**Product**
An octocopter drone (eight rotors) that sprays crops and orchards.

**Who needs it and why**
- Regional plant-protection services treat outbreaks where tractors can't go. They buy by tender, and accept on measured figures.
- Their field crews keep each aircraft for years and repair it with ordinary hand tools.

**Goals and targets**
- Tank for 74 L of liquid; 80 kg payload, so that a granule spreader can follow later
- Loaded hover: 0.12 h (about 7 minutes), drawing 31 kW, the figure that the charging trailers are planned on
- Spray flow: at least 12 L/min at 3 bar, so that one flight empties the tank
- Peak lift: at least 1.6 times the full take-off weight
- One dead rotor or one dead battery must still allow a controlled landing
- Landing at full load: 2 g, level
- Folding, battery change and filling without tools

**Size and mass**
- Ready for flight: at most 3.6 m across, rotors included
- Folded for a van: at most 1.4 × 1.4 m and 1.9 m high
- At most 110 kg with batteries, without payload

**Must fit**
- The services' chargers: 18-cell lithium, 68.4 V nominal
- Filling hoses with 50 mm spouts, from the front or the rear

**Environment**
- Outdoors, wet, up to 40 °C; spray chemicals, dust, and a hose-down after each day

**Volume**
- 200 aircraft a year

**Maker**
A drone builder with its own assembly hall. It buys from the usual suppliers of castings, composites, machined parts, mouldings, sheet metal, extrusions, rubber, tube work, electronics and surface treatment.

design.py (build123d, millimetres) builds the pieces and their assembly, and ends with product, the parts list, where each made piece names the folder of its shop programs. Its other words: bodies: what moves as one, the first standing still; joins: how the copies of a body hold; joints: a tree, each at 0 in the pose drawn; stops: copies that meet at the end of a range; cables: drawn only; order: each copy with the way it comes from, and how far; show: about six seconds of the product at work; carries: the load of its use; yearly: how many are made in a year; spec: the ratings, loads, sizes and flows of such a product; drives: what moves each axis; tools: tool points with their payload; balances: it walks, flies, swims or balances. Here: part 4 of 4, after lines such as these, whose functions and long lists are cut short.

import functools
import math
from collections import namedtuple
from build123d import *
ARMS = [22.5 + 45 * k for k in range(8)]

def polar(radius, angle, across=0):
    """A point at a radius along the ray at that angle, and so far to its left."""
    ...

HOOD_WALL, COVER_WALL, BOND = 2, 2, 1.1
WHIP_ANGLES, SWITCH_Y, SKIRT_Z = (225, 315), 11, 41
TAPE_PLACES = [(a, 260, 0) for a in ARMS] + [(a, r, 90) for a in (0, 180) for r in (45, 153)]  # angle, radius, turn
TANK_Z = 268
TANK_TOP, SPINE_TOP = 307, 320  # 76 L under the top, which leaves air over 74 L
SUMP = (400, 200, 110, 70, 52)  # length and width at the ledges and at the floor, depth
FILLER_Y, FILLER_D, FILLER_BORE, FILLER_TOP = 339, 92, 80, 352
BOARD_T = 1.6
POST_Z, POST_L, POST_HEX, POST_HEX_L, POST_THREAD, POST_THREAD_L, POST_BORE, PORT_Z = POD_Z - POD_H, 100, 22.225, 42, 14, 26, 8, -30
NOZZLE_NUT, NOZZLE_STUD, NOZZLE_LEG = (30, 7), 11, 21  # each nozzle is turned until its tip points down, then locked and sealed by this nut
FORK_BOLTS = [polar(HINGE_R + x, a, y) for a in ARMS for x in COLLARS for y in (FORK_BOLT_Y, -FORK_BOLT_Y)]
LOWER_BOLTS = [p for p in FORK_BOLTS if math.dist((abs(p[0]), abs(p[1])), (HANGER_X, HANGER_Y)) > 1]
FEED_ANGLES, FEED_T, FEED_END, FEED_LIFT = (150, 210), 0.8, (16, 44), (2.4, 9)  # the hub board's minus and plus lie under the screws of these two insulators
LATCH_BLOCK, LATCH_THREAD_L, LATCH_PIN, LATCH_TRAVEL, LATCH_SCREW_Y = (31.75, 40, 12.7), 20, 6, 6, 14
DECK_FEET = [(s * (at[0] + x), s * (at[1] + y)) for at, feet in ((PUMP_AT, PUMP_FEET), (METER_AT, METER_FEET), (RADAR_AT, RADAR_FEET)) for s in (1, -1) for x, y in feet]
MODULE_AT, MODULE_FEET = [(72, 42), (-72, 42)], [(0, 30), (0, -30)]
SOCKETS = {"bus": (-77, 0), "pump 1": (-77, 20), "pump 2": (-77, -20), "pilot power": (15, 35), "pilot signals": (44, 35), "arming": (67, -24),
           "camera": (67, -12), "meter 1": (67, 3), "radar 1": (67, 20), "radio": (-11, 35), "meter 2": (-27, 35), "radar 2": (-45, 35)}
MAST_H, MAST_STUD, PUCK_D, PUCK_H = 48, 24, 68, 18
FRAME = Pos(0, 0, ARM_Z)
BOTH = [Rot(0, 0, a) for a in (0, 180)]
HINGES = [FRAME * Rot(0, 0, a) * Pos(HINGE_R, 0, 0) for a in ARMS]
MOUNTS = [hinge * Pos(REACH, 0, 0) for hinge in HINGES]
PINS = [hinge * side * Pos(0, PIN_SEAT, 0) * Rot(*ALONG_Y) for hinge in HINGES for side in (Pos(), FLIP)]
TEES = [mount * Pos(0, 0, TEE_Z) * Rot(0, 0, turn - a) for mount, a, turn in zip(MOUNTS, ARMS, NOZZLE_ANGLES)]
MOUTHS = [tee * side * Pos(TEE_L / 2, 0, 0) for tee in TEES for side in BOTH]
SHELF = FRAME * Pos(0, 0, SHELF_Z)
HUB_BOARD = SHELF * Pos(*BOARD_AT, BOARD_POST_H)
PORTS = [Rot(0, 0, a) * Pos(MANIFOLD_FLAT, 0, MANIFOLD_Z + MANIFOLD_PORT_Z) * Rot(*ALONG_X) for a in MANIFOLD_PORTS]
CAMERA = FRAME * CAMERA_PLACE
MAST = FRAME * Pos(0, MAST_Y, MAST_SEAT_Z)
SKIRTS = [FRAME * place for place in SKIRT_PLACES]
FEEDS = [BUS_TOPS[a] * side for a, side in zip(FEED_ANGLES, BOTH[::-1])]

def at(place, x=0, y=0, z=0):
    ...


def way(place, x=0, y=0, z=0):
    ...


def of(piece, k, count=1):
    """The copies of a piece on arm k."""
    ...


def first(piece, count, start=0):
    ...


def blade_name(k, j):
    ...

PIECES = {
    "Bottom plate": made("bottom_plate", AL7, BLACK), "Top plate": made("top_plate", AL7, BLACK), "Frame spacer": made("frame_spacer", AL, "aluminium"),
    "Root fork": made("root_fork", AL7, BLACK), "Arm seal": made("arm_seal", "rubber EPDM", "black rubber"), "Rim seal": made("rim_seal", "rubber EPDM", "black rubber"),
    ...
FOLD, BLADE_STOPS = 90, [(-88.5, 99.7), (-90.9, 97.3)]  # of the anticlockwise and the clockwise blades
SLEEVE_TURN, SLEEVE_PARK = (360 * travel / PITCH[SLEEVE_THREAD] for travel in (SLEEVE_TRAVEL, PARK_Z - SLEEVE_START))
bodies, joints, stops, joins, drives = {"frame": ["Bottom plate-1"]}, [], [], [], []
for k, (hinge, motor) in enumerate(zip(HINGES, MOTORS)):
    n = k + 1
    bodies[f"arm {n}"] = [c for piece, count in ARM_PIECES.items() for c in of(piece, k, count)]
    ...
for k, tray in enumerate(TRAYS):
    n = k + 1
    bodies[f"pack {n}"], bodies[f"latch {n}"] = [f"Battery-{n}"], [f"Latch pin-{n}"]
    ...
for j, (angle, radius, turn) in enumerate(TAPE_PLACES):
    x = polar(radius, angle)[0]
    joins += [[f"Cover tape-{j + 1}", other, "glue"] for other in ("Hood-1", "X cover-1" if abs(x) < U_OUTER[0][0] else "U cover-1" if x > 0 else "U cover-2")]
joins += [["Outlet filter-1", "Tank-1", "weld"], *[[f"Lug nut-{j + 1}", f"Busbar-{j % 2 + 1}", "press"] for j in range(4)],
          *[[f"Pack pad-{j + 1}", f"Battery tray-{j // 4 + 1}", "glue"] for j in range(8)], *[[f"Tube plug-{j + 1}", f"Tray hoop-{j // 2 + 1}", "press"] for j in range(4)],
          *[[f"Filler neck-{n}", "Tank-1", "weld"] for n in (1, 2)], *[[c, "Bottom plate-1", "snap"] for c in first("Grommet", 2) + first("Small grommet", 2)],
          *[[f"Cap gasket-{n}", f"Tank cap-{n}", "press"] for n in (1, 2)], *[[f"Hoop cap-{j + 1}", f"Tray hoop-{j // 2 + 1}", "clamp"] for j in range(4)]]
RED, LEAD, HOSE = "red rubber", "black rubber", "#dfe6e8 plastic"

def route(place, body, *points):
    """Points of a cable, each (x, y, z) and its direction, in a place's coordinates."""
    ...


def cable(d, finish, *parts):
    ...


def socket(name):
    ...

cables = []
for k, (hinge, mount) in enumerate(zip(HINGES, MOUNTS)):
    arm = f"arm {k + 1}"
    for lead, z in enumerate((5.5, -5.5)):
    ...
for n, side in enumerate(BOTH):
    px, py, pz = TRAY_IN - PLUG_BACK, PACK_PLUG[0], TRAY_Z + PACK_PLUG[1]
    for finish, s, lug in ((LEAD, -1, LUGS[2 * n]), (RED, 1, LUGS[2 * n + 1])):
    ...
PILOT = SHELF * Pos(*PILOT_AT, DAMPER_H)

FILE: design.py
cables += [*[cable(2.8, finish, route(HUB_BOARD, "frame", (SOCKETS["bus"][0], 2.5 * s, BOARD_T, 0, 0, 1)),
                   route(FRAME, "frame", (-92, -43 + 2.5 * s, 64, -1, 0, 0), (-106, -43 + 2.5 * s, 35, 0, 0, -1), *points), route(feed, "frame", (end, 0, lift, -1, 0, 0)))
             for finish, s, points, feed, end, lift in ((RED, -1, [], FEEDS[1], FEED_END[1], FEED_LIFT[1]),
                                                        (LEAD, 1, [(-88, -28, 19, 1, 0.3, 0), (-20, -8, 16, 1, 0.3, -0.3)], FEEDS[0], FEED_END[0], FEED_LIFT[0]))],
           *[cable(4, "grey rubber", socket(name), route(PILOT, "frame", ((x + SOCKETS[name][0]) / 2, -31, 41, x - SOCKETS[name][0], 40, 0), (x, -12, 22, 0, 0, -1)))
             for name, x in (("pilot power", 8), ("pilot signals", 22))],
           cable(3, LEAD, socket("radio"), route(SHELF, "frame", (-40, 8, 38, -1, 0.6, 0), (MODULE_AT[1][0], 28, 16, 0, 0, -1))),
           *[cable(3, "grey rubber", route(PILOT, "frame", (20 * s, 10, 22, 0, 0, 1)), route(SHELF, "frame", (45 * s, 52, 46, s, 0, 0), (72 * s, 50, 16, 0, 0, -1))) for s in (1, -1)],
           # the leads to the hood lie in loops, so that it lifts clear before they are unplugged
           cable(3, LEAD, route(SHELF, "frame", (72, 67, 10, 0, 1, 0), (118, 128, 12, 0, 1, 0), (45, 190, 6, -1, 0.4, 0)), route(MAST, "frame", (2.5, 0, -MAST_STUD, 0, 0, 1))),
           cable(3, "grey rubber", route(PILOT, "frame", (-10, 14, 22, 0, 0, 1)), route(SHELF, "frame", (-35, 90, 36, -0.8, 1, -0.4), (-110, 135, 12, 0, 1, 0), (-45, 192, 6, 1, 0.4, 0)),
                 route(MAST, "frame", (-2.5, 0, -MAST_STUD, 0, 0, 1))),
           *[cable(2.5, LEAD, route(SHELF, "frame", (-90, 36 + 10 * j, 10, -1, 0, 0), *points), route(SKIRTS[j], "frame", (0, 0, -7, 0, 0, 1)))
             for j, points in enumerate(([(-150, 48, 12, -1, 0, 0), (-190, -15, 12, 0, -1, 0), (-135, -112, 12, 0, -1, 0)], [(-135, -60, 14, 0, -1, 0), (0, -145, 14, 1, 0, 0)]))],
           cable(2.5, LEAD, socket("arming"), route(FRAME, "frame", (92, -70, 62, 1, -0.4, -0.2), (150, -92, 46, 1, 0, 0), (176, -30, 44, 0, 1, 0), (205, SWITCH_Y, SKIRT_Z, 1, 0, 0)), route(SKIRTS[2], "frame", (0, 0, -HOOD_WALL - 10, 0, 0, 1))),
           cable(3.5, LEAD, socket("camera"), route(FRAME, "frame", (52, 20, 84, -0.2, 1, 0), (45, 105, 62, 0, 1, -0.4), (75, 170, 48, 0.3, 1, 0), (35, 218, 36, -1, 0.6, 0)),
                 route(CAMERA, "frame", (0, -1.7, -12, 0, 0, 1), (0, -1.7, 0, 0, 0, 1))),
           cable(2.5, "grey rubber", route(SHELF, "frame", (MODULE_AT[1][0], 62, 16, 0, 0, 1), (-60, 95, 24, 0.2, 1, -0.4)), route(FRAME, "frame", (-75, 170, 50, -0.2, 1, 0), (-35, 218, 36, 1, 0.6, 0)),
                 route(CAMERA, "frame", (0, 1.9, -12, 0, 0, 1), (0, 1.9, 0, 0, 0, 1)))]

DOWNWARD, UPWARD = (0, 0, 1), (0, 0, -1)  # a step names the side that the pieces come from


def put(names, side=DOWNWARD, travel=60):
    return {"put": [names] if isinstance(names, str) else names, "from": list(side), "travel": travel}


def group(name, start, *steps):
    return {"group": name, "steps": [{"put": [start]}, *steps]}


def arm_steps(k):
    n, hinge, tee = k + 1, HINGES[k], TEES[k]
    out, back, left = way(hinge, 1), way(hinge, -1), way(hinge, y=1)
    rings = list(zip(of("Bearing outer ring", k, 2), of("Bearing inner ring", k, 2)))
    return [
        group(f"bell {n}", f"Motor bell-{n}", put(f"Motor shaft-{n}", travel=70), put(f"Magnet ring-{n}", UPWARD, 20), put(f"Bearing shim-{n}", UPWARD)),
        group(f"motor {n}", f"Motor base-{n}", put(list(rings[0]), UPWARD, 20), put(f"Bearing spacer-{n}"), put(list(rings[1]), travel=20), put([f"Lead bush-{n}", f"Stator dowel-{n}"], UPWARD, 18), put(f"Motor stator-{n}"), put(f"@bell {n}"),
              put(f"Shaft washer-{n}", UPWARD, 10), put(f"Shaft screw with thread lock-{n}", UPWARD, 20)),
        group(f"pod {n}", f"Pod-{n}", put(f"Drop post-{n}", UPWARD, 15), put(f"Post screw-{n}"), put(f"Post fitting-{n}", back, 15)),
        group(f"drive {n}", f"Motor mount-{n}", put(f"@motor {n}", travel=20), put(of("Motor screw", k, 4), UPWARD, 80)),
        group(f"controller {n}", f"Speed controller-{n}", put([f"Controller plug-{n}", f"Phase plug-{n}"], back, 15)),
        *[group(f"nozzle {2 * k + j + 1}", of("Nozzle", k, 2)[j], put(of("Nozzle nut", k, 2)[j], way(tee, -s), 20)) for j, s in enumerate((1, -1))],
        *[group(f"pin {j + 1}", f"Hinge screw with thread lock-{j + 1}", *[put(f"{piece}-{j + 1}", way(PINS[j], z=-1), 20) for piece in ("Hinge disc spring", "Friction washer")]) for j in (2 * k, 2 * k + 1)],
        group(f"ring {n}", f"Sleeve ring-{n}", put(f"Sleeve O-ring-{n}", back, 12)),
        group(f"whole arm {n}", f"Hinge tongue-{n}", put(f"Arm tube-{n}", out, 80), put(f"Tube dowel-{n}", left, 10),
              put(f"Lock sleeve-{n}", back, 220), put(f"@ring {n}", out, 620), put(f"@drive {n}", out, 70), put(of("Clamp screw", k, 2) + [f"Anti-twist screw-{n}"], left, 50),
              put(f"@controller {n}", UPWARD, 40), put(f"@pod {n}", UPWARD, 40), put(of("Pod screw", k, 4), UPWARD, 20), put(f"Swivel nut-{n}", UPWARD, 30), put(f"Nozzle tee-{n}", UPWARD, 25),
              *[put(f"@nozzle {2 * k + j + 1}", way(tee, s), 20) for j, s in enumerate((1, -1))],
              put(f"Lamp board-{n}", out, 10), put(f"Lamp cover-{n}", out, 10), put(of("Lamp screw", k, 2), out, 15), put(of("Hose clip", k, 2), UPWARD, 10)),
        put(f"@whole arm {n}", out, 80), *[put(f"@pin {j + 1}", way(PINS[j], z=1), 25) for j in (2 * k, 2 * k + 1)],
        {"put": [f"Arm plug-{n}"], "path": [[*polar(45, ARMS[k]), 0], [*polar(4.7, ARMS[k], 69.3), 0], [0, 0, 90]]}]


def propeller_steps(k):
    washers = of("Blade washer", k, 4)
    return [group(f"hub {k + 1}", f"Hub-{k + 1}", put(of("Pivot bush", k, 2), travel=15)), put(f"@hub {k + 1}", travel=10),
            put(washers[::2], travel=15), put([blade_name(k, 0), blade_name(k, 1)], travel=20), put(washers[1::2], travel=10), put(of("Blade disc spring", k, 2), travel=10),
            put(f"Hub cap-{k + 1}", travel=10), put(of("Hub screw with thread lock", k, 2) + of("Blade screw with thread lock", k, 2), travel=40)]


def tray_steps(k):
    n, out, back, rivets = k + 1, way(BOTH[k], 1), way(BOTH[k], -1), of("Tray rivet", k, 8)
    return [put(of("Saddle", k, 4), out, 30),
            group(f"tray {n}", f"Battery tray-{n}", *[put(c, way(BOTH[k], y=s), 25) for c, s in zip(of("Tray wall", k, 2), (1, -1))],
                  put(rivets[:2] + rivets[6:], travel=15), put(rivets[2:6], UPWARD, 15), put(f"Battery plug-{n}", back, 30), put(of("Plug screw", k, 2), out, 15),
                  put(f"Latch block-{n}", UPWARD, 20), put(of("Latch screw", k, 2), out, 15), put([f"Latch body-{n}", f"Latch pin-{n}"], UPWARD, 30)),
            put(f"@tray {n}", out, 50), put(of("Saddle bolt", k, 4), out, 55), put(of("Saddle washer", k, 4), back, 15), put(of("Saddle nut", k, 4), back, 15),
            put(of("Pack pad", k, 4)[::2], out, 15), put(of("Pack pad", k, 4)[1::2], UPWARD, 15)]


def pack_step(k):
    return {**put(f"Battery-{k + 1}", way(BOTH[k], 1), 170), "aside": {f"Latch pin-{k + 1}": [0, 0, -LATCH_TRAVEL]}}


order = [
    {"put": ["Bottom plate-1"]}, put(first("Grommet", 2) + first("Small grommet", 2), travel=12), put(first("Rim seal", 8), travel=10),
    put(first("Hoop clamp", 4) + first("Tank buffer", 4), UPWARD, 10), put(first("Hoop clamp screw", 8), travel=15), put(first("Buffer screw", 4), UPWARD, 30), put(first("Buffer nut", 4), travel=12),
    put(first("Frame spacer", 8), travel=10), put(first("Spacer screw", 2), UPWARD, 15),
    put(first("Short insulator", 3) + first("Long insulator", 3), travel=10), put(first("Busbar screw", 6, 6), UPWARD, 15),

    group("belly", "Manifold-1", *[put(f"Manifold fitting-{j + 1}", way(port, z=1), 12) for j, port in enumerate(PORTS)], put("Lower cover-1", travel=10), put(first("Manifold screw", 3), travel=20),
          put("Drain valve-1", UPWARD, 8)),
    put("@belly", UPWARD, 15), put(first("Compression limiter", 6), UPWARD, 8), put(first("Lower cover screw", 6), UPWARD, 20),
    *[step for k in range(8) for step in (group(f"fork {k + 1}", f"Root fork-{k + 1}", put(f"Arm seal-{k + 1}", way(HINGES[k], 1), 105),
                                                   *[put(c, side, 12) for c, side in zip(of("Fork dowel", k, 2), (DOWNWARD, UPWARD))],
                                                   *[put(f"Hinge bush-{j + 1}", way(PINS[j], z=1), 10) for j in (2 * k, 2 * k + 1)], put(f"Lead seal-{k + 1}", way(HINGES[k], 1), 100)), put(f"@fork {k + 1}", travel=10))],
    put(first("Fork bolt", len(LOWER_BOLTS), len(FORK_BOLTS)), UPWARD, 15),
    *[step for j in range(4) for step in (group(f"hanger {j + 1}", f"Hanger-{j + 1}", put(f"Hanger nut-{j + 1}", travel=20)), put(f"@hanger {j + 1}", UPWARD, 15))],
    put(first("Leg socket", 2), UPWARD, 10), put("Skid-1", (1, 0, 0), 140), put("Skid-2", (-1, 0, 0), 140), put(first("Leg bolt", 8)), put(first("Leg nut", 8), UPWARD, 12),
    put(first("Skid foot", 4), UPWARD, 10), put(first("Foot washer", 4), travel=10), put(first("Foot bolt", 4), travel=45),
    put(first("Tray hoop", 2), UPWARD, 15), put(first("Hoop cap", 4), UPWARD, 15), put(first("Hoop cap screw", 8), UPWARD, 20), put(first("Tube plug", 4), UPWARD, 15),
    group("plus", "Busbar-2", put(["Lug nut-2", "Lug nut-4"], UPWARD, 8)),
    group("bus", "Busbar-1", put(["Lug nut-1", "Lug nut-3"], UPWARD, 8), *[put(f"Arm socket-{k + 1}", way(HINGES[k], 1), 20) for k in range(8)],
          put(first("Socket screw", 16)[::2], UPWARD, 12), put("@plus", travel=15), put(first("Socket screw", 16)[1::2], travel=12)),
    put("@bus", travel=40), put(["Feed terminal-1", "Feed fuse-1"], travel=30), put(first("Busbar screw", 6), travel=30), put(first("Cable lug", 4), travel=20), put(first("Lug screw", 4), travel=20),
    group("top", "Top plate-1", put("Hood post-3", travel=10), put("Spacer screw-5", UPWARD, 15)),
    put("@top", travel=30), put(first("Fork bolt", len(FORK_BOLTS)) + first("Spacer screw", 2, 2) + first("Hood post stud", 2), travel=20), put(first("Hood post", 2), travel=15),
    *[step for k in range(8) for step in arm_steps(k)],
    group("avionics", "Avionics shelf-1", put(first("Board standoff", 6) + first("Damper", 4), travel=10), put(["Hub board-1", "Flight controller-1", "Satellite receiver-1", "Radio-1"], travel=10),
          put(first("Board screw", 6) + first("Avionics screw", 4) + first("Module screw", 4), travel=30)),
    put("@avionics", travel=20), put(first("Shelf screw", 4), travel=20),
    *[group(f"cap {n}", f"Tank cap-{n}", put(f"Cap gasket-{n}", UPWARD, 30), put(f"Cap vent-{n}", travel=15)) for n in (1, 2)],
    group("deck", "Spray deck-1", put(first("Pump", 2) + first("Flow meter", 2) + ["Radar-1", "Obstacle radar-1"], UPWARD, 10), put(first("Unit screw", len(DECK_FEET)), travel=15)),
    group("whole tank", "Tank-1", put("Outlet filter-1", UPWARD, 10), put(first("Filler neck", 2), travel=10), put(first("Fill screen", 2), travel=70), put("@cap 1", travel=30), put("@cap 2", travel=30),
          put(first("Tank beam", 2), UPWARD, 40), put("@deck", UPWARD, 100), put(first("Deck screw", 6), UPWARD, 15)),
    # with its four nuts off, the tank is lowered on its cradle and drawn out between the legs
    {"put": ["@whole tank"], "path": [[0, 0, -140], [0, -900, 0]]}, put(first("Beam washer", 4), UPWARD, 20), put(first("Beam nut", 4), UPWARD, 20),
    *tray_steps(0), *tray_steps(1),
    group("canopy", "Hood-1", put(first("Cover tape", len(TAPE_PLACES)), travel=15), put(["X cover-1", "U cover-1", "U cover-2"], travel=30), put("Satellite aerial-1", travel=15), put("Aerial nut-1", UPWARD, 12),
          *[step for j in (0, 1) for step in (put(f"Radio whip-{j + 1}", way(SKIRTS[j], z=1), 10), put(f"Panel nut-{j + 1}", way(SKIRTS[j], z=-1), 10))],
          put("Arming switch-1", way(SKIRTS[2], z=-1), 26), put("Panel nut-3", way(SKIRTS[2], z=1), 25),
          put("Camera-1", way(CAMERA, z=1), 10), put(first("Camera screw", 2), way(CAMERA, z=-1), 10)),
    put("@canopy", travel=110), put(first("Hood knob", 2), travel=20),
    *[step for k in range(8) for step in propeller_steps(k)], pack_step(0), pack_step(1),
]


def all_arms(name, value):
    return {name.format(k + 1): value for k in range(8)}


def spin(turns):
    return {f"rotor {k + 1}": 360 * turns * (-1 if k % 2 else 1) for k in range(8)}


# The spray's way between its hoses: tank to filter, manifold, and drop post to nozzle.
flows = [{"of": "water", "bar": 0, "in": [0, FILLER_Y - 80, TANK_Z + SPINE_TOP - 30], "out": [0, 38, TANK_Z - SUMP[4] - 16], "bore": 10},
         {"of": "water", "bar": 3, "in": at(PORTS[8], z=10), "out": at(PORTS[2], z=10), "bore": 4},
         {"of": "water", "bar": 3, "in": at(MOUNTS[0], -POST_HEX / 2 - 10, 0, POST_Z + PORT_Z), "out": at(MOUTHS[0], NOZZLE_LEG, 0, -28), "bore": 4}]

product = {
    "name": "Eight-rotor crop spraying drone, 74 L",
    "yearly": 200,
    "pieces": PIECES, "bodies": bodies, "joins": joins, "joints": joints, "stops": stops, "drives": drives, "cables": cables, "order": order,
    "balances": True,
    "tools": [{"on": "Tank-1", "at": [0, 0, TANK_Z + TANK_TOP / 2], "payload_kg": 80}],
    "carries": [{"on": ["Tank-1"], "newtons": 785}],
    "show": [{"move": spin(4), "seconds": 2.5, "steady": True},
             {"move": {**all_arms("blade {}a", 88), **all_arms("blade {}b", -88), **all_arms("lock {}", SLEEVE_TURN)}, "seconds": 1},
             {"move": all_arms("fold {}", FOLD), "seconds": 1}, {"move": all_arms("lock {}", SLEEVE_PARK), "seconds": 0.6},
             {"move": all_arms("lock {}", SLEEVE_TURN), "seconds": 0.5}, {"move": all_arms("fold {}", 0), "seconds": 1},
             {"move": {**all_arms("blade {}a", 0), **all_arms("blade {}b", 0), **all_arms("lock {}", 0)}, "seconds": 1}],
    "spec": {"grams": 80000, "volts": 68.4, "watts": 31000, "run_hours": 0.12, "use": "outdoor, wet", "rpm": 3850, "flows": flows},
}
